**Background**

A start-up supplies mountain-rescue and forest-fire crews. Where the track ends, people now carry pumps, hose, water and stretchers on their backs. The company wants an eight-wheeled unmanned ground vehicle that takes this load and is driven by remote control. Crews are waiting for the first units, and what they learn will shape the later ones.

**Goals**

- Carry 500 kg of stores, which may be split into separate loads.
- Reach 12 km/h on a level track.
- Climb a 50% slope fully loaded.
- Climb a vertical step of 500 mm and cross a ditch 600 mm wide.
- Keep 200 mm of ground clearance.
- Keep both ends driving where the ground under one end is 500 mm higher on one side, and level under the other end.
- Turn on the spot between trees.
- Work an eight-hour shift without refuelling or recharging, at 40% of full power on average.
- Show the driver the view ahead, behind and to both sides.
- Stop by radio, or by hand from either flank, even if one contact has failed.

**Constraints**

- Twenty vehicles a year.
- It travels in a box trailer, 5.0 m long, 2.0 m wide and 1.8 m high inside, that carries 3,500 kg. The stores travel separately.
- It has a 24 V supply, like the crews' trucks.
- It works outdoors in rain, mud and dust.
- Wheels and service parts must come from the stock of farm and loader dealers.
- Batteries and service parts must be reached without lifting off the bodywork.
- It is a middle-priced machine. Money for tooling is short, and a design change must not scrap tools.

The designer's answer:

## What the ground asks for

I size at the brief's limits: 3,500 kg empty plus 500 kg of stores is 4,000 kg, or 39.2 kN.

- **Slope:** 39.2 × (0.447 + 0.1 × 0.894) = 21 kN of pull, with rolling resistance taken as 10%.
- **Ditch:** a 780 mm wheel cannot fall into a 600 mm gap. It dips 390 − √(390² − 300²) = 141 mm. The common 10-16.5 loader tyre has this size.
- **Step:** that wheel's axle is only 390 mm high. Against a 500 mm edge it just pushes, so something must lift it.
- **Jolts:** I assume 5 g for mounted equipment. Its fixings, the engine mounts first, must still be worked out for that.

## Lifting an axle over a 500 mm edge

| Choice | Rejected | Chosen |
|---|---|---|
| Climbing | One rigid hull leaves the axle below the edge. Powered arms need eight actuators. | Two four-wheeled hulls on one powered pitch hinge |
| Steering | A wheel steered 30° swings 274 mm towards the hull, which is only 190 mm from its centre, so the hull would lose about 170 mm of width. | Skid steering |
| Energy | 29 kW for 8 h is 230 kWh, about 1.5 t of cells at 0.15 kWh/kg. | Diesel and hydraulic wheel motors |
| Engines | One engine sends 25 MPa drive lines across the hinge. | One 36 kW engine in each hull |

With the hinge bent 30°, each hull tilts 15° on its inner axle. The front axle rises to 390 + 1,230 × sin 15° = 708 mm, well above the edge.

A passive roll shaft lets the hulls twist 25° either way. Over the 1,500 mm track that is 634 mm. There are no springs; the tyres take the shocks.

## Wheel torque, and turning without steering

Each 500 cm³ wheel motor gives 1,200 Nm rated and 1,700 Nm peak. Eight give 8 × 1,200 / 0.39 = 24.6 kN, against 21 kN on the slope.

Turning is harder. With a grip of 0.6 on all eight wheels, each side needs 39.2 × 0.6 × 1.155 / 1.5 = 18.1 kN, more than its motors' peak of 17.4 kN and its tyres' grip of 11.8 kN. So on grippy ground the hinge first lifts the end axles just off the ground. The inner four wheels then need 8.5 kN a side against the skidding, and 39.2 × 0.1 / 2 = 2 kN against rolling resistance. That is 10.5 kN, and they have 8.7 kN. The wheel motors must grow to at least 600 cm³; the same oil then gives at most 12.9 km/h, so the pumps' flow must be worked out again.

Each half of a hull's tandem pump feeds one side with up to 105 l/min. That turns two wheels at 105 rpm, or 15.4 km/h. A flow divider in each manifold stops a wheel in the air from taking all the oil.

## One cylinder for the hinge

Holding two axles up takes 2,000 kg × 9.81 × 0.615 m = 12.1 kNm, with each hull's weight taken midway between its axles.

The cylinder has an 80 mm bore and a 45 mm rod, and works at 20 MPa. It pulls 69 kN and pushes 100 kN. Its lever is 398 mm when level, and 300 mm with the ends fully raised, which leaves 20.6 kNm there. Taken as a 45 mm rod over its full 1,175 mm, it buckles at π²EI/L² = 302 kN.

The rod is pinned to the connector, ahead of the roll bushes, so roll does not twist it. Counterbalance valves hold it, and float valves free it to follow the ground.

Horns on the hinge lugs stop the connector before the piston bottoms. The worst push there, 37 kNm at 120 mm, is 309 kN on four faces of 50 × 25.4 mm, or 61 MPa. Two ribs carry it from the bulkhead to the hull sides.

## The roll shaft is also the cable duct

The shaft is a 140 mm tube with an 80 mm bore. The cylinder's largest moment, 100 kN × 398 mm = 40 kNm, gives 40 × 10⁶ / 241,000 = 166 MPa. Two bronze bushes 340 mm apart take 118 kN each, about 12 MPa. Rolling bearings would wear dents under such short swings.

Power, CAN, Ethernet and the stop loop pass through the bore. A plug grips them on the pitch axis, so pitching only bends them. No hose crosses.

## Stores on top, service from outside

One 250 kg load lies across the two front wings, whose inner walls stand on the deck. The other lies on the rear roof between two slotted rails.

Each battery rides down through the belly on two long screws. The engine's oil and fuel filters are reached behind the side boxes, and manifolds and return filters behind hatches. The air cleaner lies under the roof.

Each hull has two 12 V batteries in series. Of the six cameras, one looks out from each end and four look straight out over the side boxes, two on each flank. Three buttons and the radio open a two-channel loop with two force-guided relays in each hull, each with its own contactor.

## Twenty a year without moulds

Flat cutting, bending, welding and turning need no moulds or special dies, and a change costs a new cutting file. Folded sheet needs reliefs at its corners, and the two plates of each fork are tied together and then bored in one pass.

| Pieces | Material | Process |
|---|---|---|
| Hull, deck, hinge plates | S355, 6.35 to 50.8 mm | laser, plasma or flame cut; bent, bored, welded |
| Housings, doors, tanks | S235, mostly 3 mm | laser cut, bent, welded |
| Hubs | C45 | turned, broached |
| Roll shaft, hinge pins | 42CrMo4 | turned; pins hardened and ground |
| Roll bushes | phosphor bronze | turned |
| Cylinder barrel; rod | S355; C45 | honed tube; turned, chromed |
| Gland, piston | ductile iron | turned |
| Manifolds | S355 | milled, cavity bored |
| Flat gaskets | NBR | laser cut |

Engines, pumps, motors, wheels, coolers, valves, bearings, seals and electronics are bought, except for the input and output board.

## Building it

1. Weld and paint the hulls.
2. Slide the connector's shaft into the rear hull and lock its nut, before the pump takes the space behind it.
3. Fit motors, manifolds, batteries, tanks and coolers while the hulls are open.
4. Lower in the engines with their pumps, then bolt on the front deck.
5. Bring the hulls together, drive the hinge pins and pin the cylinder.
6. Lower the housings, then fit roofs, boxes, hatches, hubs and wheels.

## Against the brief

| Target | Verdict |
|---|---|
| 500 kg | to be tested, on the wings and the rear roof |
| 12 km/h | met, 15.4; at most 12.9 with the larger wheel motors |
| 50% slope | met in pull; grip to be tested |
| 500 mm step | to be tested |
| 600 mm ditch | met by wheel size |
| 200 mm clearance | met when level, 234 under the skids; to be tested with the end axles fully raised. A flat belly would leave 181 at the hulls' inner ends, so the last 135 mm of each belly bend up by 40 mm, with the bulkhead and the hull sides cut to suit: 181 + 40 × cos 15° = 220 there, and 219 where the bend starts. That leaves 19 for what the inner four tyres sink under the whole weight, which must be measured |
| 500 mm twist | met, 634 |
| Turn on the spot | missed at a grip of 0.6: 10.5 kN a side needed, 8.7 there; to be tested with larger wheel motors, heavily loaded, on four wheels |
| Eight hours | to be tested: 69 l at 0.25 kg/kWh, from 98 l |
| Views | met ahead and behind; missed close in beside the joint, and to be tested elsewhere to the sides. Cameras that look along the flanks would leave the 2.6 m between front and rear ones behind both lenses, so all four look straight out over the side boxes. With 90° of view, the two on a flank would meet 2.56 / 2 / tan 45° = 1.28 m out, and whoever stands closer in beside the joint would stay unseen. So each flank needs wider lenses or a third camera at the joint, to be chosen before release; their width of view must be tested |
| Stops | met in layout; stop loop to be tested |
| Trailer | met: 4,320 × 1,762 × 1,473 mm |
| 3,500 kg | to be weighed |
| 24 V | met |
| Rain, mud, dust | to be tested |
| Dealer parts | met for wheels, filters and hoses |
| Access | to be tested for the oil and fuel filters, and for the batteries: on its cover and the screw heads below it, one stands 227 mm high, but its two long screws reach 246 mm and must be steered round the skids at 234; missed for the air cleaners, which need the roof off: each roof must get a gasketed lid, large enough to lift the cleaner out whole, and the leads under it must move aside. Its shape has to be worked out, since the front roof's knee lies over the cleaner's middle and the rear load rail stands just ahead of the cleaner |
| Twenty a year, little tooling | met |
| Middle price | not costed; parts and labour must be priced before release |

Trade-offs I accept:

- The mass is estimated at 2,800 kg, but the pieces may add up to about 3,100 kg.
- Within one hull the four wheels are rigid, so one can lift on rough ground.
- Skid turns wear tyres.
- The leads have only a few millimetres of slack at the hinge. This one stays open: it needs a cycling test, and a deeper loop if they pull tight.
- The divider's cavity must be proved with a cartridge before a batch is cut.

One hazard I don't accept: with lugs that lift only the housing, yet stay on the vehicle, a crane hook could take the whole vehicle by them. So the rear housing has none. Four M6 swivel eyes rated for 100 kg, kept with the tools, screw into the weld nuts for the first and last pairs of screws on the roof's level part, 300 and 1,200 mm from the joint. The roof can't go back on while they are in. With a roof screw out, though, one would also go in through its hole, so each eye must bear a tag: for the housing only, never the vehicle. The housing weighs under 100 kg, centred about 1,000 mm from the joint, so the outer two eyes take 100 × 700 / 900 = 78 kg together; a lift at double load must prove them. The vehicle hangs from its six tow eyes, with the pitch locked.

The model below still lacks the roof lids, the larger wheel motors and the wider view to the sides, and they hold up its release because the brief asks for what they give.

design.py (build123d, millimetres) builds the pieces and their assembly, and ends with product, the parts list, where each made piece names the folder of its shop programs. Its other words: bodies: what moves as one, the first standing still; joins: how the copies of a body hold; joints: a tree, each at 0 in the pose drawn; stops: copies that meet at the end of a range; loops: pins that close a linkage; rolls: how it runs on the floor; cables: drawn only; order: each copy with the way it comes from, and how far; show: about six seconds of the product at work; along: threaded on before the wire is fixed; carries: the load of its use; yearly: how many are made in a year; spec: the ratings, loads, sizes and flows of such a product; drives: what moves each axis; tools: tool points with their payload. Part 1 of 5:

FILE: design.py
"""Articulated 8x8 unmanned carrier: two hydrostatic four-wheeled bodies on a pitch and roll joint.

Each body is drawn about the floor point under the joint, with its grille end toward -y.
The rear body is the same hull turned half round.
"""
from functools import cache
from math import atan2, cos, degrees, hypot, radians, sin, tan

from build123d import *


# Stock
THIN, SKIN, COVER, HULL, DECK, BULK, BAR, RAIL, THICK, ARM = 1.9, 3.04, 4.76, 6.35, 9.53, 12.7, 15.88, 19.05, 25.4, 50.8
THIN_R, SKIN_R, HULL_R, DECK_R = 2, 3.5, 15, 22  # inner bend radii
EDGE_BREAK, SHORT_EDGE = 0.3, 35  # the outside plates are brushed; with edge=0 each is as the torch leaves it
CLEAR = {3: 3.4, 4: 4.5, 5: 5.5, 6: 6.6, 8: 9, 10: 11, 12: 13.5, 16: 17.5, 20: 22}
NUT_HOLE = {5: 7, 6: 8, 8: 10.5}  # for weld nuts DIN 929

# Wheels: tyre 10-16.5 on rim 8.25 x 16.5, eight studs on 8 inches
WHEEL_R, TRACK, AXLE_IN, WHEELBASE = 390, 1500, 540, 1230
AXLES = (-AXLE_IN - WHEELBASE, -AXLE_IN)
LUGS, STUDS, STUD_R, RIM_PILOT, RIM_DISC = 20, 8, 101.6, 152.4, 8
MOTOR_PILOT, MOTOR_BOLT_R, MOTOR_FLANGE, SEAT_T, SEAT_SPIGOT = 160, 100, 22, 20, 176
SEAT_BORE = MOTOR_PILOT + 0.1  # allows for the pull of the seam round the seat's rim
TAPER_AT, TAPER_D, HUB_L, HUB_FLANGE, KEY_W, KEY_TOP = 117, 45, 55, 16, 12, 24.5  # shaft taper 1:10, key DIN 6885
KEYWAY, STUD_SEAT = KEY_W + 0.05, 14.47  # keyway D10; the studs' knurl is pressed in
PORT_X, PORT_Z, PORT_M, WIDE_M, FITTING_L, TAIL_L = 520, 25, 27, 48, 40, 50  # ports ISO 6149-1 M27x2 and M48x2
PORT_STUD, PORT_THREAD, PORT_CORE = 18.5, 22, 27
CONE_OVER, CONE_DEPTH, CONE_ANGLE = 2.4, 3.1, 15  # the O-ring's seat in each port, ISO 6149-1

# Hull
HULL_X, BELLY_Z, KNEE_Z, DECK_X, DECK_Z, FLANGE_X = 560, 250, 655, 455, 875, 340
FACE_Y, END_Y, CHAMFER_Y = -1915, -255, -405
NOSE_Y = FACE_Y + 4
HULL_Y0, HULL_Y1 = NOSE_Y + HULL, END_Y - BULK
HEEL_Y, HEEL_Z = (HULL_Y1 - 135, HULL_Y1 - 60), BELLY_Z + 40  # the belly steps up at its inner end, which sinks when the end axles lift
INNER_X, FLOOR_Z = HULL_X - HULL, BELLY_Z + HULL
GLACIS_Z, GLACIS_Y = 340, -1825
SIDE_X, SILL_Z, SKIRT_Z = 500, 781, 789
HATCH_Y, HATCH_Z, HATCH_L, HATCH_H = -1108, 510, 350, 230
GASKET, SQUEEZED = 2, 1.6
HATCH_BOLTS = [(u, v) for u in (-160, -53, 53, 160) for v in (-100, 100)] + [(-160, 0), (160, 0)]
HOUSING_X, HOUSING_HOLE, HOUSING_BOLTS = 410, 7, (-1850, -1650, -1450, -1270, -1070, -890, -690, -490)
DECK_BOLT_X, DECK_BOLTS = 368, [-990 + 135 * k for k in range(5)]
DOWEL, DOWELS = 19.98, (DECK_BOLTS[0] + 70, DECK_BOLTS[-1] - 70)  # drilled and reamed through deck, flange and rail together
WHEEL_RIBS = (AXLES + (-925,), AXLES)  # over each motor, and under the tower
TANK_FEET, ENGINE_FEET, BAR_Z, BAR_BOLTS = (-1665, -1215), (-1665, -1030), FLOOR_Z + BAR, (270, 470)
FLOOR_BARS = (*TANK_FEET, ENGINE_FEET[1])
DRAIN_M, DRAIN_SPIGOT, DRAIN_SEAT, DRAIN_H = 60, 80, 9, 14  # a plug in the belly under each tank and the sump
BATTERY_Y, BELLY_W, BELLY_L = -770, 310, 330  # each battery drops out on a cover in the belly
BELLY_BOLTS = [(u, v) for u in (-140, 140) for v in (-150, -50, 50, 150)] + [(u, v) for u in (-47, 47) for v in (-150, 150)]
LOWERING = [(0, -150), (0, 150)]  # the cover rides down on two long screws; a skid at each end guards its bolts
TOW_X, TOW_Z = 490, 710

# Housings
NOSE_Z, ROOF_Z, NOSE_KNEE, BAY_Y, POST_W = 1197, 1305, -1395, -1045, 75
TAIL_Z, REAR_ROOF_Z, TAIL_KNEE = 1040, 1330, -1350
WING_FOOT, WING_TOP, WELL_X, WELL_Y, WELL_Z = -412, -503, 272, -790, 886
FOOT_X, FOOT_Y, FOOT_W, FOOT_BOLTS, CAP_TABS = WELL_X + SKIN + 20, -915, 40, (-55, 55), (-1020, -815)  # the liners carry the caps to the deck
LINER_X, HEADER_Y, HEADER_Z = 482, -245, 1200
ROOF_X, ROOF_SCREW_X = 455, 440
NOSE_SCREWS, TAIL_SCREWS = (40, 265, 490), (40, 315, 590)
HOOD_SCREWS, CAP_SCREWS, ROOF_SCREWS = (-1230, -1075), (-1000, -780, -560), (-1200, -900, -600, -300)
LOUVRE_L, LOUVRE_H, LOUVRE_PITCH, LOUVRE_STEP = 110, 14, 27, 162
BOX_X, BOX_L, BOX_H, FRONT_BOX, REAR_BOX = 580, 480, 330, (-1145, 1063), (-1010, 1075)
BOX_BOLTS = ((-185, -125), (185, -125))
DOOR_X, DOOR_Z, DOOR_FLAT, DOOR_CROWN, DOOR_BULGE, DOOR_GAP = 420, 560, 390, 280, 23, 52
GRILLE_X, GRILLE_Z, GRILLE_BAR = 250, 600, (797, 828)
NOSE_GRILLE, TAIL_GRILLE = 1020, 945
HINGE_X, HINGE_Y, HINGE_R, HINGE_L, HINGE_PIN = DOOR_X + 2.5, FACE_Y - 8, 8, 30, 10  # friction hinges
NOSE_HINGES, TAIL_HINGES, ROOF_BOWS = (820, 1110), (820, 955), (-1160, *ROOF_SCREWS[1:3])
LATCH_X, LATCH_Z, PANEL_HOLE = -325, 920, 22.4
LATCH_SEAT_D, LATCH_SEAT_BORE, LATCH_SEAT_L = 35, 23, 12
CORE_X, CORE_Z, FOAM_W, FOAM_T = 225, (595, 955), 20, 28  # the fan blows outward; foam frames lead the air from the cooler's core to the grille
STACK_X, STACK_Y, STACK_D, STACK_Z, STACK_BEND = 270, -1805, 42, 1045, 50
NECK_D, NECK_WALL, NECK_L, NECK_RISE, STUB_L = 60, 2, 70, 45, 35  # filler necks and air inlets
FILLERS = ((DECK_X, 1070), (-SIDE_X, 1175), (LINER_X, 1095), (-LINER_X, 1095))  # wall and height: oil and fuel of each body
INTAKES = ((-SIDE_X, -1475, 1010), (-LINER_X, -1400, 1010))
LAMP_X, LAMP_S, LAMP_LEAD = 435, 85, (350, 130)
CAMERA_S, CAMERA_H, FORK_X, FORK_SCREW_X, CAMERA_LEAD, SERVO_LEAD = 32, 38, 34, 16, (0, 105), (85, 70)
SIDE_CAMERAS = ((DECK_X, -1300, 1252), (SIDE_X, -1260, 1274))
BEACON, GNSS, VIDEO_ANTENNA = (-320, -1300), (-385, -1352), (-230, -360)
PULL, PEGS = (-1635, 1130), [(-800, 185), (-610, 185)]
REAR_PULL, SIDE_SCREW = (-500, 1180), (PULL[0], 843)
LOAD_RAILS, LOAD_RAIL_X, LOAD_RAIL_H = (-520, -1320), 420, 36
STOP_FRONT, STOP_REAR = (-1840, 1120), (-1310, 955)

# Joint
JOINT_Z, PITCH, ROLL, LEVER = 570, 30, 25, 400
FORK_AT, FORK_GAP, PITCH_PIN, PITCH_BORE, PITCH_RING = 250, 56, 60, 90, 44  # bearing GE 60
BACK_Y, FRONT_Y, WEB_X, WEB_LAND, CONNECTOR_FOOT, CONNECTOR_TOP = 75, -60, 140, 10, -155, 190
WEB_OUT = WEB_X + THICK  # the connector's box reaches out close to the horns that stop it
ARM_HALF, ARM_BOLTS, ARM_THREAD, ARM_CORE = 130, (-108, -68, 68, 108), 29, 36
SHAFT_D, SHAFT_BORE, SHAFT_FLANGE, SHAFT_BOLT_R, SHAFT_THREAD = 140, 80, 20, 83, 130
SLEEVE_D, SLEEVE_L, BUSH_D, BUSH_L, BUSH_FLANGE = 200, 450, 160, 70, 6
COLLAR_D, COLLAR_L, RECESS_D, RECESS_L, LIP_L, END_PLAY = 160, 20, 180, 20, 12, 0.2  # the thrust faces run in grease, behind the lip seals
SLEEVE_Y = BACK_Y + THICK + COLLAR_L + END_PLAY + BUSH_FLANGE - RECESS_L
NUT_Y = SLEEVE_Y + SLEEVE_L - RECESS_L + BUSH_FLANGE + END_PLAY + COLLAR_L
ROLL_FRAME_Y, RIBS, BUFFER_R, BUFFER_L, BUFFER_SUNK, NUT_L, NUT_THREAD = -410, (390, 635), 145, 20, 16, 28, 34
RIB_DEPTH, RIB_END = 160, 110  # the ribs carry the cylinder's push on the pitch stops out to the hull's sides
TOWER_Y, TOWER_Z, EYE_PIN, EYE_BORE, EYE_RING, EYE_R, EYE_NECK, ROD_NECK = -965, 1070, 50, 75, 35, 56, 60, 92  # bearing GE 50
TOWER_FOOT = (-50, 465)
DECK_BEAMS = (DECK_BOLTS[0], TOWER_Y + TOWER_FOOT[1] - BAR / 2)  # in line with the first deck bolts, and under the tower's toe
EYE_SEAT, PITCH_SEAT = EYE_BORE - 0.05, PITCH_BORE - 0.05  # press fits
PITCH_PIN_BOLTS, EYE_PIN_BOLTS = [(-38, -22), (-38, 22)], [(-19, -33), (19, -33)]
PIN_HEAD, LEAD_IN = 10, 1
SENSOR_SCREWS, SENSOR_THREAD, SENSOR_CORE = [(0, -26), (0, 26)], 13, 16
JIG, LUG_JIG, BACK_JIG = 8, [(-130, -70), (-130, 70)], [(-190, -60), (190, 60)]  # dowel holes for the welding jig
FRONT_JIG, LEVER_JIG, TOWER_JIG = [(-110, -60), (110, 60)], [(15, 150), (10, 260)], [(-20, -140), (130, -140)]
TIE_AT = 90  # a tie holds the two plates of each fork in line, so far from their bore

# Cylinder, 80 bore and 45 rod
BORE, ROD_D, BARREL_D, BASE_L, BARREL_L, GLAND_L, GLAND_IN, PISTON_L, ROD_L = 80, 45, 100, 40, 510, 70, 42, 55, 578
SPAN = hypot(TOWER_Y, TOWER_Z - JOINT_Z - LEVER)
DROOP = atan2(TOWER_Z - JOINT_Z - LEVER, -TOWER_Y)
BASE_PORT, GLAND_PORT = 20, 15

# Power pack, tanks and electrics
CRANK_Y, CRANK_Z, MOUNT_X, MOUNT_H = -1100, 540, 195, 40
BELL_PILOT, BELL_BOLT_R, PUMP_PILOT, PUMP_BOLT_X, PUMP_PLATE, PUMP_L = 361.95, 190.5, 101.6, 73, 16, 420  # SAE 4 housing, SAE B pump
FLYWHEEL_BOLT_R, FLYWHEEL_AT, GEAR_BOLT_X = 122.24, 62, 53.2  # flywheel SAE J620 size 8, SAE A through-drive
TANK_X, TANK_Y, TANK_Z, TANK_W, TANK_L, TANK_H = 370, -1440, 280, 260, 410, 485
TANK_FILLER, TANK_SENDER, TANK_SUCTION, TANK_RETURN = (-80, 100), (-65, -60), (20, 48), (-40, 260)
DRAINS = [(x, TANK_Y) for x in (TANK_X, 0, -TANK_X)]
SILENCER_FEET = (-1770, -1540)
SILENCER_BOLTS = [(374, y + v) for y in SILENCER_FEET for v in (-15, 15)]
MANIFOLD_Y, MANIFOLD_L, MANIFOLD_T, MANIFOLD_BOLTS, SENSOR_Y = -1100, 140, 70, 45, 40
CAVITY_Z, CAVITY_M, CAVITY_PITCH, CAVITY_THREAD = 25, 33.34, 2.117, 17.5  # four-way cartridge cavity C-16-4, 1 5/16-12 UN
CAVITY_PORTS, CAVITY_LANDS, CAVITY_L = (24.6, 53.2, 81.8), ((28.6, 36.5), (27, 64), (25.4, 92)), 104  # depths of outlet, inlet and outlet; each land's size and start
MANIFOLD_FOOT, MANIFOLD_TOP = -60, PORT_Z + CAVITY_PORTS[2]
BATTERY_H, POST_X, POST_Y, POST_H, BOBBIN_H = 175, 55, 90, 18, 20
COOLER_BOLTS = [(x, z) for x in (-292, 292) for z in (620, 840)]
SCANNER_Z, HORN_AT = 460, (-400, 690)
PANEL_Y, PANEL_FEET, GUSSET_X = -1070, (-1095, -1165), 345
BOARD_AT, BOARD_L, BOARD_W, BOARD_T, BOARD_SCREWS, BOARD_LIFT = (-235, 1020), 150, 100, 1.6, [(x, y) for x in (-69, 69) for y in (-44, 44)], 10
CASE_L, CASE_W, CASE_POST, CASE_POSTS, CASE_GROMMETS = 200, 125, 50, [(-84, 0), (84, 0)], [(30 * k, -30) for k in range(-2, 3)] + [(0, 30)]
CASE_HOLE = 20.2  # lets the plugs through
MODULES = {"Controller": (0, 1020, 180, 130, 45), "Fuse box": (245, 1020, 130, 130, 70), "Converter": (250, 1190, 100, 70, 35),
           "Tilt sensor": (105, 1190, 60, 60, 25), "Video unit": (-45, 1190, 120, 80, 40), "Receiver": (-235, 1190, 120, 80, 40)}
VALVE_AT, VALVE_BOLTS, DECK_HOLE = (-165, -900), [(0, -92), (0, 92)], (-165, -600)
DECK_WAYS = ((-53, 0, 7), (-25, 0, 20), (13, 0, 18))  # place and size of each lead or hose in its seal
JOINT_WAYS = ((0, 0, 14), (-17, 0, 6), (17, 0, 5))


def port_bore(d, floor, mouth):
    """The inside of an ISO 6149 port: its thread, then the O-ring's cone."""
    step = CONE_OVER / 2 - CONE_DEPTH * tan(radians(CONE_ANGLE))
    return [(d / 2, floor), (d / 2, mouth - CONE_DEPTH - step), (d / 2 + step, mouth - CONE_DEPTH), ((d + CONE_OVER) / 2, mouth)]


# Turned outlines as (radius, height), from one end to the other
SEAT_OUT = [(SEAT_SPIGOT / 2 - 0.5, -HULL), (SEAT_SPIGOT / 2, 0.5 - HULL), (SEAT_SPIGOT / 2, 0), (125, 0), (125, SEAT_T - 1), (124, SEAT_T)]
SEAT_IN = [(SEAT_BORE / 2, -HULL), (SEAT_BORE / 2, SEAT_T - 1), (SEAT_BORE / 2 + 1, SEAT_T)]
HUB_OUT = [(44, 0), (45, 1), (45, HUB_L - HUB_FLANGE - 10), (55, HUB_L - HUB_FLANGE), (122, HUB_L - HUB_FLANGE), (123, HUB_L - HUB_FLANGE + 1),
           (123, HUB_L - 1), (122, HUB_L), (RIM_PILOT / 2 - 0.1, HUB_L), (RIM_PILOT / 2 - 0.1, HUB_L + 11), (RIM_PILOT / 2 - 1.1, HUB_L + 12)]
HUB_IN = [(TAPER_D / 2, 0), (TAPER_D / 2 - HUB_L / 20, HUB_L), (60, HUB_L), (60, HUB_L + 11.5), (60.5, HUB_L + 12)]
SHAFT_L = NUT_Y - COLLAR_L - FRONT_Y
SHAFT_RELIEF, SHAFT_END = SHAFT_L + COLLAR_L - 4, SHAFT_L + COLLAR_L + NUT_THREAD
SHAFT_OUT = [(96, -SHAFT_FLANGE), (97, 1 - SHAFT_FLANGE), (97, 0), (SHAFT_D / 2 - 0.025, 0), (SHAFT_D / 2 - 0.025, SHAFT_L - 2), (SHAFT_D / 2 - 1, SHAFT_L),
             (SHAFT_THREAD / 2, SHAFT_L), (SHAFT_THREAD / 2, SHAFT_END - 2), (SHAFT_THREAD / 2 - 2, SHAFT_END)]
SHAFT_IN = [(SHAFT_BORE / 2 + 3, -SHAFT_FLANGE), (SHAFT_BORE / 2, 3 - SHAFT_FLANGE), (SHAFT_BORE / 2, SHAFT_END - 3), (SHAFT_BORE / 2 + 3, SHAFT_END)]
SLEEVE_OUT = [(SLEEVE_D / 2 - 1, 0), (SLEEVE_D / 2, 1), (SLEEVE_D / 2, SLEEVE_L - 1), (SLEEVE_D / 2 - 1, SLEEVE_L)]
SLEEVE_END = [(RECESS_D / 2 + 0.6, 0), (RECESS_D / 2, 1), (RECESS_D / 2, RECESS_L), (BUSH_D / 2 + 1, RECESS_L), (BUSH_D / 2, RECESS_L + 2),
              (BUSH_D / 2, RECESS_L + BUSH_L + 1), (75, RECESS_L + BUSH_L + 1)]
SLEEVE_IN = SLEEVE_END + [(r, SLEEVE_L - z) for r, z in SLEEVE_END[::-1]]
BUSH_TOP = BUSH_L + BUSH_FLANGE
BUSH_OUT = [(BUSH_D / 2 - 0.8, 0), (BUSH_D / 2 + 0.035, 2), (BUSH_D / 2 + 0.035, BUSH_L), (RECESS_D / 2 - 2, BUSH_L), (RECESS_D / 2 - 2, BUSH_TOP)]
BUSH_IN = [(SHAFT_D / 2 + 1, 0), (SHAFT_D / 2 + 0.125, 1), (SHAFT_D / 2 + 0.125, BUSH_TOP - 1), (SHAFT_D / 2 + 1, BUSH_TOP)]
COLLAR_OUT = [(COLLAR_D / 2, 0), (COLLAR_D / 2, COLLAR_L - 1.5), (COLLAR_D / 2 - 0.8, COLLAR_L)]
FRONT_COLLAR_IN, REAR_COLLAR_IN = ([(d / 2 + 0.025, 0), (d / 2 + 0.025, COLLAR_L - 0.7), (d / 2 + 0.7, COLLAR_L)] for d in (SHAFT_D, SHAFT_THREAD))
SPACER_T = (FORK_GAP - PITCH_RING) / 2 - 0.25
SPACER_OUT, SPACER_IN = [(34, 0), (34, SPACER_T - 0.5), (33.5, SPACER_T)], [(30.15, 0), (30.15, SPACER_T - 0.5), (30.65, SPACER_T)]
EYE_SPACER_T = (FORK_GAP - EYE_RING) / 2 - 0.25
EYE_SPACER_OUT = [(28.5, 0), (28.5, EYE_SPACER_T - 0.5), (28, EYE_SPACER_T)]
EYE_SPACER_IN = [(25.15, 0), (25.15, EYE_SPACER_T - 0.5), (25.65, EYE_SPACER_T)]
PITCH_PIN_L, EYE_PIN_L = FORK_GAP + 2 * THICK + 1.2, FORK_GAP + 2 * THICK + 3.2
HOLDER_D, HOLDER_L, MAGNET_SEAT, MAGNET_L = 32, 14, 10.1, 3  # aluminium keeps the diametral magnet 11 from the steel pin all round
HOLDER_OUT = [(HOLDER_D / 2 - 0.05, 0), (HOLDER_D / 2 - 0.05, HOLDER_L - 0.5), (HOLDER_D / 2 - 0.55, HOLDER_L)]
BASE_OUT = [(BARREL_D / 2 - 2, 0), (BARREL_D / 2, 2), (BARREL_D / 2, BASE_L),
            (BORE / 2 - 0.15, BASE_L), (BORE / 2 - 0.15, BASE_L + 1), (BORE / 2 - 0.65, BASE_L + 1.5)]
GLAND_M = 85
BARREL_OUT = [(BARREL_D / 2 - 4, 0), (BARREL_D / 2, 4), (BARREL_D / 2, BARREL_L - 1), (BARREL_D / 2 - 1, BARREL_L)]
BARREL_IN = [(BORE / 2, 0), (BORE / 2, BARREL_L - 31), (GLAND_M / 2, BARREL_L - 25), (GLAND_M / 2, BARREL_L)]
GLAND_OUT = [(BORE / 2 - 1, -GLAND_IN), (BORE / 2 - 0.05, 1 - GLAND_IN), (BORE / 2 - 0.05, -20), (GLAND_M / 2 - 1.5, -20), (GLAND_M / 2, -18.5), (GLAND_M / 2, 0),
             (BARREL_D / 2, 0), (BARREL_D / 2, GLAND_L - 2), (BARREL_D / 2 - 2, GLAND_L)]
GLAND_R, PISTON_R = ROD_D / 2 + 0.2, BORE / 2 - 0.25  # only the guide rings bear on rod and barrel
WIPER_LIP, WIPER_MOUTH = 2, 50.5
GLAND_BORE = [(25, -GLAND_IN), (25, 22), (GLAND_R, 26), (GLAND_R, GLAND_L - WIPER_LIP), (WIPER_MOUTH / 2, GLAND_L - WIPER_LIP), (WIPER_MOUTH / 2, GLAND_L)]
# Grooves as (root diameter, from, to): guide rings ISO 10766, rod seal ISO 5597, wiper ISO 6195 A, piston seal ISO 7425-1
ROD_GUIDE, ROD_CUP, WIPER = (50, 30, 45), (55, 50, 58), (53, GLAND_L - WIPER_LIP - 5, GLAND_L - WIPER_LIP)
PISTON_GUIDES, PISTON_SEAL = ((75, 17, 26.7), (75, 40.3, 50)), (64.5, 30.4, 36.7)
SEAL_W, ROD_SEAL_ROOT = 4.15, 24.9
SEAT_SEAL, SEAT_SEAL_ROOT = 8, 82.4  # O-ring on the motor's pilot
GLAND_SEAL, BACK_UP_T = (75, -38.5, -33), 1.4  # groove for a static O-ring and, on its dry side, a back-up ring
BORE_SEAL, NECK_SEAL = (GLAND_SEAL[1] + GLAND_SEAL[2] - BACK_UP_T) / 2, 50  # static O-rings
PISTON_M, PISTON_THREAD, PISTON_SCREW = 36, 42, 10
ROD_STUD, EYE_THREAD, EYE_CORE, EYE_HALF, EYE_SCREW = 38, 41.5, 46, 32, 20  # the rod screws into its eye up to the shoulder
PISTON_OUT = [(BORE / 2 - 1, 0), (PISTON_R, 1), (PISTON_R, PISTON_L - 1), (BORE / 2 - 1, PISTON_L)]
PISTON_IN = [(PISTON_M / 2, 0), (PISTON_M / 2, PISTON_THREAD), (ROD_D / 2, PISTON_THREAD), (ROD_D / 2, PISTON_L - 1), (ROD_D / 2 + 1, PISTON_L)]
ROD_OUT = [(PISTON_M / 2 - 2, 0), (PISTON_M / 2, 2), (PISTON_M / 2, PISTON_THREAD), (ROD_D / 2 - 1, PISTON_THREAD), (ROD_D / 2 - 0.025, PISTON_THREAD + 3),
           (ROD_D / 2 - 0.025, ROD_L - 0.5), (ROD_D / 2 - 0.5, ROD_L),
           (PISTON_M / 2, ROD_L), (PISTON_M / 2, ROD_L + ROD_STUD - 2), (PISTON_M / 2 - 2, ROD_L + ROD_STUD)]
BOSS_H, BOSS_SPIGOT, WIDE_SPIGOT = 16, 36, 56
BOSS_OUT, WIDE_OUT = ([(d / 2, -SKIN), (d / 2, 0), (d / 2 + 7, 0), (d / 2 + 7, BOSS_H - 1), (d / 2 + 6, BOSS_H)] for d in (BOSS_SPIGOT, WIDE_SPIGOT))
BOSS_IN, WIDE_IN = port_bore(PORT_M, -SKIN, BOSS_H), port_bore(WIDE_M, -SKIN, BOSS_H)
DRAIN_OUT = [(DRAIN_SPIGOT / 2 - 0.5, -HULL), (DRAIN_SPIGOT / 2, 0.5 - HULL), (DRAIN_SPIGOT / 2, 0), (60, 0), (60, 6), (45, DRAIN_H)]
DRAIN_IN = [(DRAIN_M / 2, -HULL), (DRAIN_M / 2, DRAIN_SEAT), (35, DRAIN_SEAT), (35, DRAIN_H - 0.5), (35.5, DRAIN_H)]
CAVITY_CORE = 31.2
CAVITY_MOUTH = [(CAVITY_M / 2, -3.55), (16.9, -3.3), (17.8, 0)]
CAVITY_STEPS = [(CAVITY_LANDS[2][0] / 2, -CAVITY_L)] + [
    corner for (d, z), wider in zip(CAVITY_LANDS[::-1], (CAVITY_LANDS[1][0], CAVITY_LANDS[0][0], CAVITY_CORE)) for corner in ((d / 2, -z), (wider / 2, 2.5 - z))]
ADAPTER_OUT = [(BELL_PILOT / 2 - 1.05, -5), (BELL_PILOT / 2 - 0.05, -4), (BELL_PILOT / 2 - 0.05, 0), (202, 0), (202, PUMP_PLATE - 1), (201, PUMP_PLATE)]
ADAPTER_IN = [(PUMP_PILOT / 2, -5), (PUMP_PILOT / 2, PUMP_PLATE - 1), (PUMP_PILOT / 2 + 1, PUMP_PLATE)]

X, Y, Z = Vector(1, 0, 0), Vector(0, 1, 0), Vector(0, 0, 1)
CUT = Mode.SUBTRACT


# ---------------------------------------------------------------- features

def along_x(x):
    """The plane of (y, z) at x, facing +x."""
    return Plane.YZ.offset(x)


def along_y(y):
    """The plane of (x, z) at y, facing -y."""
    return Plane.XZ.offset(-y)


def level(z):
    return Plane.XY.offset(z)


def polar(r, angle):
    return (r * cos(radians(angle)), r * sin(radians(angle)))


def ring_of(r, count, start=0):
    return [polar(r, start + k * 360 / count) for k in range(count)]


def mirrored(points):
    """The right half of an outline, followed by its left half."""
    return points + [(-p[0], *p[1:]) for p in points[::-1]]


def both_halves(points):
    """The upper half of an outline, followed by its lower half."""
    return points + [(p[0], -p[1], *p[2:]) for p in points[::-1]]


def outline(points, plane):
    """A face through corners (u, v) or (u, v, radius)."""
    ends, edges = [], []
    for k, p in enumerate(points):
        here = Vector(p[:2])
        back, on = ((Vector(points[(k + step) % len(points)][:2]) - here).normalized() for step in (-1, 1))
        if len(p) == 2:
            ends.append((here, here))
            continue
        half = radians(back.get_angle(on)) / 2
        ends.append((here + back * (p[2] / tan(half)), here + on * (p[2] / tan(half))))
        edges.append(Edge.make_three_point_arc(ends[-1][0], here + (back + on).normalized() * (p[2] / sin(half) - p[2]), ends[-1][1]))
    edges += [Edge.make_line(a[1], b[0]) for a, b in zip(ends, ends[1:] + ends[:1]) if (a[1] - b[0]).length > 1e-5]
    return plane * Face(Wire(edges))


def plate(points, plane, t, mode=Mode.ADD):
    extrude(outline(points, plane), t, dir=plane.z_dir, mode=mode)


def oblong(u, v, length, height, r=None):
    return [(u + a * length / 2, v + b * height / 2, *([r] if r else [])) for a, b in ((-1, -1), (1, -1), (1, 1), (-1, 1))]


def windows(plane, spots, length, height, r, depth):
    extrude([outline(oblong(u, v, length, height, r), plane) for u, v in spots], depth, dir=plane.z_dir, mode=CUT)


def holes(plane, spots, d, depth):
    with BuildSketch(plane) as sketch:
        with Locations(*spots):
            Circle(d / 2)
    extrude(sketch.sketch, depth, dir=plane.z_dir, mode=CUT)


def block(x0, x1, y0, y1, z0, z1, r=None, mode=Mode.ADD):
    plate(oblong((x0 + x1) / 2, (y0 + y1) / 2, abs(x1 - x0), abs(y1 - y0), r), level(z0), z1 - z0, mode)


def rod(a, b, d, mode=Mode.ADD):
    way = Vector(b) - Vector(a)
    add(Solid.make_cylinder(d / 2, way.length, Plane(origin=a, z_dir=way)), mode=mode)


def bore(origin, d, depth):
    """An upright bore with a lead-in at each end."""
    wall = [(d / 2 + LEAD_IN, 0), (d / 2, LEAD_IN), (d / 2, depth - LEAD_IN), (d / 2 + LEAD_IN, depth)]
    revolve(outline([(0, 0), *wall, (0, depth)], Plane.XZ).translate(origin), Axis(origin, Z), mode=CUT)


def blind(mouth, way, d, depth):
    """A drilled hole that ends in the drill's point."""
    rod(mouth, Vector(mouth) + way * depth, d, CUT)
    add(Solid.make_cone(d / 2, 0, 0.3 * d, Plane(origin=Vector(mouth) + way * depth, z_dir=way)), mode=CUT)


def socket_hole(mouth, way, wall):
    """Cuts a turned hollow whose outline has its mouth at height 0."""
    add(Plane(origin=mouth, z_dir=-way) * Solid.revolve(outline([(0, wall[0][1]), *wall, (0, 0)], Plane.XZ), 360, Axis.Z), mode=CUT)


def turned(outside, inside=None, mode=Mode.ADD):
    inside = inside or [(0, outside[0][1]), (0, outside[-1][1])]
    revolve(outline(outside + inside[::-1], Plane.XZ), Axis.Z, mode=mode)


def tube(outer, inner, z0, z1, mode=Mode.ADD):
    turned([(outer / 2, z0), (outer / 2, z1)], [(inner / 2, z0), (inner / 2, z1)], mode)


def hexagon(flats, z0, z1):
    plate(ring_of(flats / 2 / cos(radians(30)), 6), level(z0), z1 - z0)


def strip(points, t, r):
    """The section of a folded sheet whose metal lies to the left of the line through points."""
    ways = [(Vector(b) - Vector(a)).normalized() for a, b in zip(points, points[1:])]
    right, left = [], []
    for p, a, b in zip(points, ways[:1] + ways, ways + ways[-1:]):
        q, turn = Vector(p) + Z.cross(a + b) * (t / (1 + a.dot(b))), a.cross(b).Z
        radii = ((), ()) if abs(turn) < 1e-9 else ((r + t,), (r,)) if turn > 0 else ((r,), (r + t,))
        right.append((*p, *radii[0]))
        left.append((q.X, q.Y, *radii[1]))
    return right + left[::-1]


def tray(points, lips, plane, t, r, open_corner=None):
    """A sheet with square flanges. points: its outside, anticlockwise; lips: the height of the flange on each edge, negative behind the plane.
    At open_corner the arriving flange stops 30 short, to clear the punch."""
    count, corners = len(points), [Vector(p[:2]) for p in points]
    ways = [(corners[(k + 1) % count] - corners[k]).normalized() for k in range(count)]
    base, closing, relief = [], [], []
    for k, p in enumerate(corners):
        before, a, b = (k - 1) % count, ways[k - 1], ways[k]
        base.append(p + (b * (before in lips) - a * (k in lips)) * ((r + t) / a.cross(b).Z))
        meet = lips.get(before, 0) * lips.get(k, 0) > 0 and k != open_corner
        closing.append(r * tan(radians(a.get_angle(b)) / 2) - 0.2 if meet else 0)
        relief.append(t / 2 if meet and a.get_angle(b) < 70 else 0)
    plate([(q.X, q.Y, *p[2:]) for p, q in zip(points, base)], plane, t)
    for k, lip in lips.items():
        after = (k + 1) % count
        a, b = (plane.from_local_coords(base[i]) for i in (k, after))
        way = (b - a).normalized()
        b -= way * (30 * (after == open_corner))
        section = Plane(origin=b, x_dir=way.cross(plane.z_dir), z_dir=-way)
        flip = lambda outline_: [(p[0], p[1] if lip > 0 else t - p[1], *p[2:]) for p in outline_]
        plate(flip(strip([(0, 0), (r + t, 0), (r + t, abs(lip))], t, r)), section.offset(relief[after]), (b - a).length - relief[k] - relief[after])
        if closing[k] or closing[after]:
            leg = [(r, r + t), (r + t, r + t), (r + t, abs(lip)), (r, abs(lip))]
            plate(flip(leg), section.offset(-closing[after]), (b - a).length + closing[k] + closing[after])


def break_edges(sheet, edge, shortest=0):
    """Chamfers the rims of both faces of a flat or folded sheet. Edges under shortest, at closed corners and screw holes, are drawn square"""
    beside = {}
    for face in sheet.faces():
        for rim in face.edges():
            beside.setdefault(rim, []).append(face)
    skins = list(sheet.faces().sort_by(SortBy.AREA)[-2:])
    for face in skins:
        for rim in face.outer_wire().edges():
            skins += [other for other in beside[rim] if other not in skins and other.normal_at(rim @ 0.5).dot(face.normal_at(rim @ 0.5)) > 0.9999]
    if edge:
        chamfer([rim for rim, faces in beside.items() if len(faces) == 2 and (faces[0] in skins) != (faces[1] in skins) and rim.length > shortest], edge)


def slots(plane, spots, length, height, r, edge):
    """Windows in the skin, their rims broken on both faces."""
    with BuildPart() as sheet:
        block(-length, length, -height, height, 0, SKIN)
        windows(Plane.XY, [(0, 0)], length, height, r, SKIN)
        break_edges(sheet, edge)
    with BuildPart() as slot:
        block(-length / 2 - 1, length / 2 + 1, -height / 2 - 1, height / 2 + 1, 0, SKIN)
        add(sheet.part, mode=CUT)
    add([plane * Pos(u, v) * slot.solid() for u, v in spots], mode=CUT)


def eared(points, centre, r):
    """An outline closed by a round ear about centre, tangent to the lines from its last and first point."""
    def touch(p, hand):
        u, v = p[0] - centre[0], p[1] - centre[1]
        return degrees(atan2(v, u) + hand * atan2((u * u + v * v - r * r) ** 0.5, r))
    start = touch(points[-1], 1)
    sweep = (touch(points[0], -1) - start) % 360
    reach = r / cos(radians(sweep / 4))
    return points + [(centre[0] + u, centre[1] + v, r) for u, v in (polar(reach, start + sweep * f) for f in (0.25, 0.75))]


def other_hand(shape):
    add(shape.mirror(Plane.YZ))


def slope(low, high, knee):
    """The plane of a roof's sloping underside, with y running up from its lower edge."""
    return Plane(origin=(0, FACE_Y, low), x_dir=X, z_dir=(0, low - high, knee - FACE_Y))


NOSE_SLOPE, TAIL_SLOPE = slope(NOSE_Z, ROOF_Z, NOSE_KNEE), slope(TAIL_Z, REAR_ROOF_Z, TAIL_KNEE)
FENDER = Plane(origin=(HULL_X, 0, KNEE_Z), x_dir=Y, z_dir=(DECK_Z - KNEE_Z, 0, HULL_X - DECK_X))
DOOR_WING = Plane(origin=(LATCH_X, FACE_Y - DOOR_BULGE * (DOOR_FLAT + LATCH_X) / (DOOR_FLAT - DOOR_CROWN), LATCH_Z),
                  x_dir=(DOOR_FLAT - DOOR_CROWN, -DOOR_BULGE, 0), z_dir=(-DOOR_BULGE, DOOR_CROWN - DOOR_FLAT, 0))
SLOPE_GROMMETS = mirrored([LAMP_LEAD]) + [CAMERA_LEAD, SERVO_LEAD]
ROOF_GROMMETS = [(x, -1200) for x in (-370, 370)]


def stack_foot(plane):
    """Where the exhaust passes a roof slope: distance up the slope, and height."""
    s = (STACK_Y - FACE_Y) / plane.y_dir.Y
    return s, plane.origin.Z + s * plane.y_dir.Z


def both_sides(x, places):
    return [(side * x, v) for side in (1, -1) for v in places]


def ears(name):
    x, z, width = MODULES[name][:3]
    return [(x + side * (width / 2 + 9), z) for side in (-1, 1)]


# ---------------------------------------------------------------- hull

HULL_SECTION = strip([(HULL_X, BELLY_Z), (HULL_X, KNEE_Z), (DECK_X, DECK_Z), (FLANGE_X, DECK_Z)], HULL, HULL_R)


@cache
def make_hull_side_a(edge=EDGE_BREAK):
    with BuildPart() as side:
        plate(HULL_SECTION, along_y(HULL_Y1), HULL_Y1 - HULL_Y0)
        wall, flange = along_x(INNER_X), level(DECK_Z - HULL)
        plate([(HULL_Y0, BELLY_Z), (GLACIS_Y, BELLY_Z), (HULL_Y0, GLACIS_Z)], wall, HULL, CUT)
        plate([(HEEL_Y[0], BELLY_Z), (HULL_Y1, BELLY_Z), (HULL_Y1, HEEL_Z), (HEEL_Y[1], HEEL_Z)], wall, HULL, CUT)
        # the fender's inner end is cut back to clear the joint
        sill, top = ((z - KNEE_Z) / FENDER.y_dir.Z for z in (SILL_Z - 3, DECK_Z - 16))
        plate([(HULL_Y1, sill), (HULL_Y1, top + 90), (CHAMFER_Y, top + 90), (CHAMFER_Y, top)], FENDER.offset(-130), 140, CUT)
        windows(flange, [(FLANGE_X, HULL_Y0)], 90, 50, 8, HULL)  # room for the door's latch
        holes(wall, [(y, WHEEL_R) for y in AXLES], SEAT_SPIGOT + 0.5, HULL)
        windows(wall, [(HATCH_Y, HATCH_Z)], HATCH_L - 60, HATCH_H - 60, 25, HULL)
        holes(wall, [(HATCH_Y + u, HATCH_Z + v) for u, v in HATCH_BOLTS], 6, HULL)
        holes(flange, [(HOUSING_X, y) for y in HOUSING_BOLTS] + SILENCER_BOLTS, 6, HULL)
        holes(flange, [(DECK_BOLT_X, y) for y in PANEL_FEET], CLEAR[8], HULL)
        holes(flange, [(DECK_BOLT_X, y) for y in DECK_BOLTS], CLEAR[16], HULL)
        holes(flange, [(DECK_BOLT_X, y) for y in DOWELS], DOWEL, HULL)
        break_edges(side, edge, SHORT_EDGE)
    return side.part


def make_hull_side_b(edge=EDGE_BREAK):
    with BuildPart() as side:
        other_hand(make_hull_side_a(edge))
    return side.part


def make_belly(edge=EDGE_BREAK):
    with BuildPart() as belly:
        plate(strip([(HULL_Y0, GLACIS_Z + 65), (HULL_Y0, GLACIS_Z), (GLACIS_Y, BELLY_Z), (HEEL_Y[0], BELLY_Z), (HEEL_Y[1], HEEL_Z), (HULL_Y1, HEEL_Z)],
                    HULL, HULL_R), along_x(-INNER_X), 2 * INNER_X)
        covers = both_sides(TANK_X, [BATTERY_Y])
        windows(level(BELLY_Z), covers, BELLY_W - 60, BELLY_L - 60, 15, HULL)
        holes(level(BELLY_Z), [(x + u, y + v) for x, y in covers for u, v in BELLY_BOLTS], 6, HULL)
        holes(level(BELLY_Z), [(x + u, y + v) for x, y in covers for u, v in LOWERING], 10, HULL)
        holes(level(BELLY_Z), DRAINS, DRAIN_SPIGOT + 0.5, HULL)
        break_edges(belly, edge, SHORT_EDGE)
    return belly.part


def make_belly_boss():
    with BuildPart() as boss:
        turned(DRAIN_OUT, DRAIN_IN)
    return boss.part


SKID_W, SKID_H, SKID_TOE, SKID_RAMP = 40, 16, 5, 20
SKID_SECTION = [(0, 0), (SKID_W, 0), (SKID_W, SKID_TOE), (SKID_W - (SKID_H - SKID_TOE) / tan(radians(SKID_RAMP)), SKID_H), (0, SKID_H)]


def make_skid():
    with BuildPart() as skid:
        plate(SKID_SECTION, along_x(-BELLY_W / 2), BELLY_W)
    return skid.part


def make_belly_cover(edge=EDGE_BREAK):
    with BuildPart() as cover:
        plate(oblong(0, 0, BELLY_W, BELLY_L, 12), Plane.XY, HULL)
        holes(Plane.XY, BELLY_BOLTS, CLEAR[6], HULL)
        holes(Plane.XY, LOWERING, CLEAR[10], HULL)
        break_edges(cover, edge)
    return cover.part


def gasket(length, width, r, bolts):
    with BuildPart() as frame:
        plate(oblong(0, 0, length, width, 12), Plane.XY, GASKET)
        windows(Plane.XY, [(0, 0)], length - 60, width - 60, r, GASKET)
        holes(Plane.XY, bolts, CLEAR[6], GASKET)
    return frame.part


def make_belly_gasket():
    with BuildPart() as frame:
        add(gasket(BELLY_W, BELLY_L, 15, BELLY_BOLTS))
        holes(Plane.XY, LOWERING, CLEAR[10], GASKET)
    return frame.part


def make_scanner_gasket():
    with BuildPart() as frame:
        plate(oblong(0, 0, 152, 64, 6), Plane.XY, GASKET)
        windows(Plane.XY, [(0, 0)], 101, 51, 6, GASKET)
        holes(Plane.XY, both_sides(66, [0]), CLEAR[6], GASKET)
    return frame.part


def make_wheel_rib():
    knee, shoulder = (corner[:2] for corner in HULL_SECTION[-2:-4:-1])
    foot, inner = WHEEL_R + 120, DECK_BOLT_X + 30
    with BuildPart() as rib:
        plate([(INNER_X, foot), (*knee, 25), (*shoulder, 25), (inner, DECK_Z - HULL), (inner, 800, 20), (463, 640, 200), (520, foot, 5)], along_y(DECK / 2), DECK)
    return rib.part


def end_plate(grille):
    """Its middle rises behind the door as a frame round the cooler's core."""
    face, frame = along_y(HULL_Y0), GRILLE_X + FOAM_W + 5
    with BuildPart() as end:
        plate(mirrored([(HULL_X, GLACIS_Z, 5), (HULL_X, KNEE_Z, HULL_R + HULL), (DECK_X, DECK_Z, HULL_R + HULL),
                        (frame, DECK_Z, 10), (frame, max(grille, CORE_Z[1]) + FOAM_W + 5, 10)]), face, HULL)
        windows(face, [(0, sum(CORE_Z) / 2)], 2 * CORE_X, CORE_Z[1] - CORE_Z[0], 10, HULL)
        holes(face, COOLER_BOLTS, CLEAR[8], HULL)
    return end.part


def make_tail_plate(edge=EDGE_BREAK):
    with BuildPart() as end:
        add(end_plate(TAIL_GRILLE))
        break_edges(end, edge, SHORT_EDGE)
    return end.part


def make_nose_plate(edge=EDGE_BREAK):
    face = along_y(HULL_Y0)
    with BuildPart() as end:
        add(end_plate(NOSE_GRILLE))
        windows(face, [(0, SCANNER_Z)], 101, 51, 6, HULL)  # laser scanner
        holes(face, [(-66, SCANNER_Z), (66, SCANNER_Z)], 6, HULL)
        holes(face, [HORN_AT], 6, HULL)
        break_edges(end, edge, SHORT_EDGE)
    return end.part


def bulkhead(opening, edge):
    with BuildPart() as wall:
        plate(mirrored([(HULL_X, HEEL_Z, 5), (HULL_X, KNEE_Z, HULL_R + HULL), (SIDE_X, SILL_Z, 5)]), along_y(END_Y), BULK)
        holes(along_y(END_Y), [(0, JOINT_Z)], opening, BULK)
        break_edges(wall, edge)
    return wall.part


def make_pitch_bulkhead(edge=EDGE_BREAK):
    return bulkhead(60, edge)


def make_roll_bulkhead(edge=EDGE_BREAK):
    return bulkhead(SLEEVE_D + 0.1, edge)


def make_bulkhead_rib():
    with BuildPart() as rib:
        plate(mirrored([(INNER_X, 0), (INNER_X, -RIB_END), (FORK_AT + 70, -RIB_DEPTH, 40)]), Plane.XY, BAR)
    return rib.part


def make_roll_frame():
    face = along_y(ROLL_FRAME_Y)
    with BuildPart() as frame:
        plate(mirrored([(INNER_X, FLOOR_Z), (INNER_X, KNEE_Z - 15), (150, JOINT_Z + 170, 40)]), face, BULK)
        holes(face, [(0, JOINT_Z)], SLEEVE_D + 0.1, BULK)
        windows(face, both_sides(340, [470]), 220, 220, 60, BULK)
    return frame.part


def make_floor_bar():
    with BuildPart() as bar:
        block(-520, 520, -35, 35, 0, BAR)
        holes(Plane.XY, [(side * x, 0) for side in (1, -1) for x in BAR_BOLTS], 10, BAR)
        holes(Plane.XY, both_sides(MOUNT_X, [0]), 12, BAR)
    return bar.part


def make_deck_rail():
    with BuildPart() as rail:
        block(-28, 28, DECK_BOLTS[0] - 30, DECK_BOLTS[-1] + 30, 0, RAIL)
        holes(Plane.XY, [(0, y) for y in DECK_BOLTS], 16, RAIL)
        holes(Plane.XY, [(0, y) for y in DOWELS], DOWEL, RAIL)
    return rail.part


def make_motor_seat():  # welded round its rim only, 45 from the bore; the spigot just centres it
    with BuildPart() as seat:
        turned(SEAT_OUT, SEAT_IN)
        tube(2 * SEAT_SEAL_ROOT, MOTOR_PILOT - 1, SEAT_SEAL - SEAL_W / 2, SEAT_SEAL + SEAL_W / 2, CUT)
        holes(Plane.XY, ring_of(MOTOR_BOLT_R, 4, 45), 12, SEAT_T)
    return seat.part


def make_tow_eye():  # for lashing and towing; the vehicle is hoisted by all six, with the pitch locked
    with BuildPart() as eye:
        plate([(-55, 0), (-35, 0), (-35, 38, 35), (35, 38, 35), (35, 0), (55, 0), (55, 58, 55), (-55, 58, 55)], level(-BULK / 2), BULK)
    return eye.part


def make_hatch(edge=EDGE_BREAK):
    with BuildPart() as hatch:
        plate(oblong(0, 0, HATCH_L, HATCH_H, 12), Plane.XY, COVER)
        holes(Plane.XY, HATCH_BOLTS, CLEAR[6], COVER)
        break_edges(hatch, edge)
    return hatch.part


def make_hatch_gasket():
    return gasket(HATCH_L, HATCH_H, 25, HATCH_BOLTS)


def make_hub():
    with BuildPart() as hub:
        turned(HUB_OUT, HUB_IN)
        block(0, KEY_TOP + 0.3, -KEYWAY / 2, KEYWAY / 2, 0, HUB_L, mode=CUT)
        holes(level(HUB_L - HUB_FLANGE), ring_of(STUD_R, STUDS), STUD_SEAT, HUB_FLANGE)
    return hub.part


# ---------------------------------------------------------------- pitch and roll joint, about the crossing of its axes

def make_pitch_lug(edge=EDGE_BREAK):
    def horn(s):  # a point on the face that stops the connector
        return (BACK_Y * cos(radians(PITCH)) - s * sin(radians(PITCH)), BACK_Y * sin(radians(PITCH)) + s * cos(radians(PITCH)))
    upper = [horn(95), horn(145), (END_Y, 190)]
    with BuildPart() as lug:
        plate(eared(upper + [(u, -v) for u, v in upper[::-1]], (0, 0), 68), Plane.XY, THICK)
        break_edges(lug, edge)
        bore((0, 0, 0), PITCH_PIN, THICK)
        holes(Plane.XY, PITCH_PIN_BOLTS, 10, THICK)
        holes(Plane.XY, LUG_JIG, JIG, THICK)
    return lug.part


def make_fork_tie():
    with BuildPart() as tie:
        block(-FORK_GAP / 2, FORK_GAP / 2, -35, 35, 0, DECK)
    return tie.part


def make_connector_back(edge=EDGE_BREAK):
    half = FORK_AT + FORK_GAP / 2 + THICK
    with BuildPart() as back:
        plate(mirrored([(half, CONNECTOR_FOOT, 5), (half, -CONNECTOR_FOOT, 5), (WEB_OUT + WEB_LAND, CONNECTOR_TOP, 20)]), Plane.XY, THICK)
        break_edges(back, edge)
        bore((0, 0, 0), SHAFT_D, THICK)
        holes(Plane.XY, BACK_JIG, JIG, THICK)
        holes(Plane.XY, both_sides(FORK_AT, ARM_BOLTS), CLEAR[20], THICK)
    return back.part


def make_connector_front(edge=EDGE_BREAK):
    with BuildPart() as front:
        plate(mirrored([(WEB_OUT + WEB_LAND, z, WEB_LAND) for z in (CONNECTOR_FOOT, CONNECTOR_TOP)]), Plane.XY, THICK)
        break_edges(front, edge)
        bore((0, 0, 0), SHAFT_D, THICK)
        holes(Plane.XY, ring_of(SHAFT_BOLT_R, 6), 12, THICK)
        holes(Plane.XY, FRONT_JIG, JIG, THICK)
    return front.part


def connector_web_blank(edge=EDGE_BREAK):
    with BuildPart() as blank:
        block(FRONT_Y + THICK, BACK_Y, CONNECTOR_FOOT + WEB_LAND, CONNECTOR_TOP - WEB_LAND, 0, THICK)
        break_edges(blank, edge)
    return blank.part


def make_connector_web():
    with BuildPart() as web:
        add(connector_web_blank())
        for u, v in SENSOR_SCREWS:
            rod((u, v, THICK), (u, v, THICK - SENSOR_THREAD), 5, CUT)
            blind((u, v, THICK), -Z, 4.2, SENSOR_CORE)
    return web.part


CLIP_AT, CLIP_D, CLIP_W = 18, 93.5, 3.15  # grooves for circlips DIN 472 90x3


def connector_arm_blank(stock=0):
    foot = BACK_Y + stock
    with BuildPart() as blank:
        plate(eared([(20, -ARM_HALF, 15), (foot, -ARM_HALF), (foot, ARM_HALF), (20, ARM_HALF, 15)], (0, 0), 72), level(-ARM / 2), ARM)
        bore((0, 0, -ARM / 2), PITCH_SEAT, ARM)
    return blank.part


def make_connector_arm():
    """It is bolted on, so that no seam pulls at the bearing's seat."""
    with BuildPart() as arm:
        add(connector_arm_blank())
        for z in (CLIP_AT, -CLIP_AT - CLIP_W):
            holes(level(z), [(0, 0)], CLIP_D, CLIP_W)
        for v in ARM_BOLTS:
            rod((BACK_Y, v, 0), (BACK_Y - ARM_THREAD, v, 0), 20, CUT)
            blind((BACK_Y, v, 0), -X, 17.5, ARM_CORE)
    return arm.part


def make_lever(edge=EDGE_BREAK):
    with BuildPart() as lever:
        plate(eared([(FRONT_Y + THICK, 195), (FRONT_Y + THICK, 85), (BACK_Y, 85), (BACK_Y, 195)], (0, LEVER), 48), Plane.XY, THICK)
        break_edges(lever, edge)
        bore((0, LEVER, 0), EYE_PIN, THICK)
        holes(Plane.XY, [(u, LEVER + v) for u, v in EYE_PIN_BOLTS], 10, THICK)
        holes(Plane.XY, LEVER_JIG, JIG, THICK)
    return lever.part


def roll_stop_blank():
    with BuildPart() as blank:
        plate(both_halves([(0, 23, 3), (-BUFFER_SUNK, 23), (-BUFFER_SUNK, 37), (74, 37, 10)]), level(-ARM / 2), ARM)
    return blank.part


def make_roll_stop():
    """The buffer sits in the notch; when it has given 4 mm, the lands beside it take the load."""
    with BuildPart() as stop:
        add(roll_stop_blank())
        rod((0, 0, 0), (18, 0, 0), 10, CUT)
        blind((0, 0, 0), X, 8.5, 24)
    return stop.part

def make_roll_dog():
    with BuildPart() as dog:
        plate([(SLEEVE_Y + 8, SLEEVE_D / 2), (-END_Y, SLEEVE_D / 2), (-END_Y, 195), (SLEEVE_Y + 8, 188, 10)], level(-ARM / 2), ARM)
    return dog.part


def make_roll_shaft():
    with BuildPart() as shaft:
        turned(SHAFT_OUT, SHAFT_IN)
        tube(SHAFT_THREAD, SHAFT_THREAD - 3, SHAFT_RELIEF, SHAFT_RELIEF + 4, CUT)
        holes(level(-SHAFT_FLANGE), ring_of(SHAFT_BOLT_R, 6), CLEAR[12], SHAFT_FLANGE)
    return shaft.part


SLEEVE_NIPPLE = 115


def make_roll_housing():
    with BuildPart() as housing:
        turned(SLEEVE_OUT, SLEEVE_IN)
        rod((0, 0, SLEEVE_NIPPLE), (SLEEVE_D / 2, 0, SLEEVE_NIPPLE), 8, CUT)
    return housing.part


def make_roll_bush():
    with BuildPart() as bush:
        turned(BUSH_OUT, BUSH_IN)
        tube(SHAFT_D + 3, SHAFT_D, BUSH_L / 2 - 3, BUSH_L / 2 + 3, CUT)  # grease groove
    return bush.part


def make_front_collar():
    with BuildPart() as collar:
        turned(COLLAR_OUT, FRONT_COLLAR_IN)
    return collar.part


def make_rear_collar():
    with BuildPart() as collar:
        turned(COLLAR_OUT, REAR_COLLAR_IN)
    return collar.part


def make_eye_spacer():
    with BuildPart() as spacer:
        turned(EYE_SPACER_OUT, EYE_SPACER_IN)
    return spacer.part


def make_magnet_holder():
    with BuildPart() as holder:
        turned(HOLDER_OUT)
        holes(Plane.XY, [(0, 0)], MAGNET_SEAT, MAGNET_L)
    return holder.part


def make_pin_spacer():
    with BuildPart() as spacer:
        turned(SPACER_OUT, SPACER_IN)
    return spacer.part


def pin_outline(d, length, head):
    return [(d / 2 - 1.5, -length), (d / 2 - 0.02, 3 - length), (d / 2 - 0.02, 0), (head / 2, 0), (head / 2, PIN_HEAD - 1), (head / 2 - 1, PIN_HEAD)]


PITCH_PIN_OUT, EYE_PIN_OUT = pin_outline(PITCH_PIN, PITCH_PIN_L, 112), pin_outline(EYE_PIN, EYE_PIN_L, 98)
PITCH_GREASE = EYE_GREASE = THICK + FORK_GAP / 2


def greased_pin(profile, bolts, feed):
    with BuildPart() as pin:
        turned(profile)
        journal = profile[1][0]
        turned([(journal + 1, -3), (journal + 1, 0)], [(journal - 1.5, -3, 1.5), (journal - 1.5, 0, 1.5)], CUT)  # grinding relief
        holes(Plane.XY, bolts, CLEAR[10], PIN_HEAD)
        blind((0, 0, PIN_HEAD), -Z, 6.8, PIN_HEAD + feed + 4)
        rod((0, 0, PIN_HEAD), (0, 0, 0), 8, CUT)
        rod((0, 0, -feed), (40, 0, -feed), 4, CUT)
    return pin.part


def make_pitch_pin():
    with BuildPart() as pin:
        add(greased_pin(PITCH_PIN_OUT, PITCH_PIN_BOLTS, PITCH_GREASE))
        holes(level(-PITCH_PIN_L), [(0, 0)], HOLDER_D, HOLDER_L)  # seat of the magnet's holder
    return pin.part


def make_cylinder_pin():
    return greased_pin(EYE_PIN_OUT, EYE_PIN_BOLTS, EYE_GREASE)


DECK_HALF, DECK_FRONT, DECK_KNEE, DECK_SLOT = 388, -1040, -398, (130, 60)


def make_deck(edge=EDGE_BREAK):
    apron = Plane(origin=(0, DECK_KNEE, DECK_Z), x_dir=X, z_dir=(0, DECK_Z - SKIRT_Z, END_Y - 7 - DECK_KNEE))
    with BuildPart() as deck:
        plate(strip([(DECK_FRONT, 775), (DECK_FRONT, DECK_Z), (DECK_KNEE, DECK_Z), (END_Y - 7, SKIRT_Z)], DECK, DECK_R), along_x(-492), 984)
        for side in (1, -1):
            block(side * DECK_HALF, side * 500, DECK_FRONT - 20, DECK_KNEE - 10, 770, DECK_Z + 20, mode=CUT)
            block(side * (FLANGE_X - 5), side * 500, DECK_FRONT - 20, DECK_FRONT + DECK_R + 5, 770, DECK_Z + 20, mode=CUT)
            plate([(side * 445, -30), (side * 445, 15), (side * 492, 150), (side * 500, 150), (side * 500, -30)], apron.offset(-20), 40, CUT)
        top = level(DECK_Z)
        holes(top, both_sides(DECK_BOLT_X, DECK_BOLTS), CLEAR[16], DECK)
        holes(top, both_sides(DECK_BOLT_X, DOWELS), DOWEL, DECK)
        holes(top, [(VALVE_AT[0] + u, VALVE_AT[1] + v) for u, v in VALVE_BOLTS] + both_sides(FOOT_X, [FOOT_Y + v for v in FOOT_BOLTS]), 8, DECK)
        windows(top, [DECK_HOLE], *DECK_SLOT, DECK_SLOT[1] / 2, DECK)
        break_edges(deck, edge, SHORT_EDGE)
    return deck.part


def make_deck_beam():
    with BuildPart() as beam:
        plate(mirrored([(FLANGE_X - 10, 0), (FLANGE_X - 10, -45, 10), (120, -95, 100)]), along_y(BAR / 2), BAR)
        holes(along_y(BAR / 2), both_sides(VALVE_AT[0], [0]), 30, BAR)  # scallops: either way round, the seam skips the valve's bolt
    return beam.part


def make_tower(edge=EDGE_BREAK):
    foot, (back, front) = DECK_Z + DECK - TOWER_Z, TOWER_FOOT
    with BuildPart() as tower:
        plate(eared([(back, foot), (front, foot), (front, foot + 20), (45, -62, 10)], (0, 0), 45), Plane.XY, THICK)
        break_edges(tower, edge)
        bore((0, 0, 0), EYE_PIN, THICK)
        holes(Plane.XY, EYE_PIN_BOLTS, 10, THICK)
        holes(Plane.XY, TOWER_JIG, JIG, THICK)
    return tower.part


# ---------------------------------------------------------------- pitch cylinder

EYE_HEAD = [(EYE_R, -22, 40), (EYE_R, EYE_R, EYE_R)]


def make_cylinder_eye():
    with BuildPart() as eye:
        plate(mirrored([(22, -EYE_NECK), *EYE_HEAD]), level(-ARM / 2), ARM)
        bore((0, 0, -ARM / 2), EYE_SEAT, ARM)
    return eye.part


def rod_eye_blank(stock=0):
    with BuildPart() as blank:
        plate(mirrored([(EYE_HALF, -ROD_NECK - stock), (EYE_HALF, -54, 20), *EYE_HEAD]), level(-ARM / 2), ARM)
        bore((0, 0, -ARM / 2), EYE_SEAT, ARM)
    return blank.part


def make_rod_eye():
    with BuildPart() as eye:
        add(rod_eye_blank())
        rod((0, -ROD_NECK, 0), (0, EYE_THREAD - ROD_NECK, 0), PISTON_M, CUT)
        rod((0, -ROD_NECK, 0), (0, EYE_CORE - ROD_NECK, 0), PISTON_M - 2, CUT)
        rod((0, EYE_SCREW - ROD_NECK, 0), (EYE_HALF, EYE_SCREW - ROD_NECK, 0), 8, CUT)
    return eye.part


def make_cylinder_base():
    with BuildPart() as base:
        turned(BASE_OUT)
        rod((-BARREL_D / 2, 0, BASE_PORT), (-BARREL_D / 2 + 14, 0, BASE_PORT), 16, CUT)
        rod((-BARREL_D / 2, 0, BASE_PORT), (0, 0, BASE_PORT), 14.5, CUT)
        blind((0, 0, BASE_OUT[-1][1]), -Z, 20, BASE_OUT[-1][1] - BASE_PORT + 8)
    return base.part


def make_barrel():
    with BuildPart() as barrel:
        turned(BARREL_OUT, BARREL_IN)
    return barrel.part


PIN_SPANNER, PISTON_SPANNER = [(0, -37), (0, 37)], [(0, -28), (0, 28)]


def make_gland():
    with BuildPart() as gland:
        turned(GLAND_OUT, GLAND_BORE)
        tube(BORE, *GLAND_SEAL, CUT)
        tube(GLAND_M, GLAND_M - 3, -SEAL_W, 0, CUT)
        for root, *span in (ROD_GUIDE, ROD_CUP, WIPER):
            tube(root, ROD_D - 1, *span, CUT)
        rod((-BARREL_D / 2, 0, GLAND_PORT), (0, 0, GLAND_PORT), 14.5, CUT)
        rod((-BARREL_D / 2, 0, GLAND_PORT), (-BARREL_D / 2 + 14, 0, GLAND_PORT), 16, CUT)
        for u, v in PIN_SPANNER:
            blind((u, v, GLAND_L), -Z, 8.5, 8)
    return gland.part
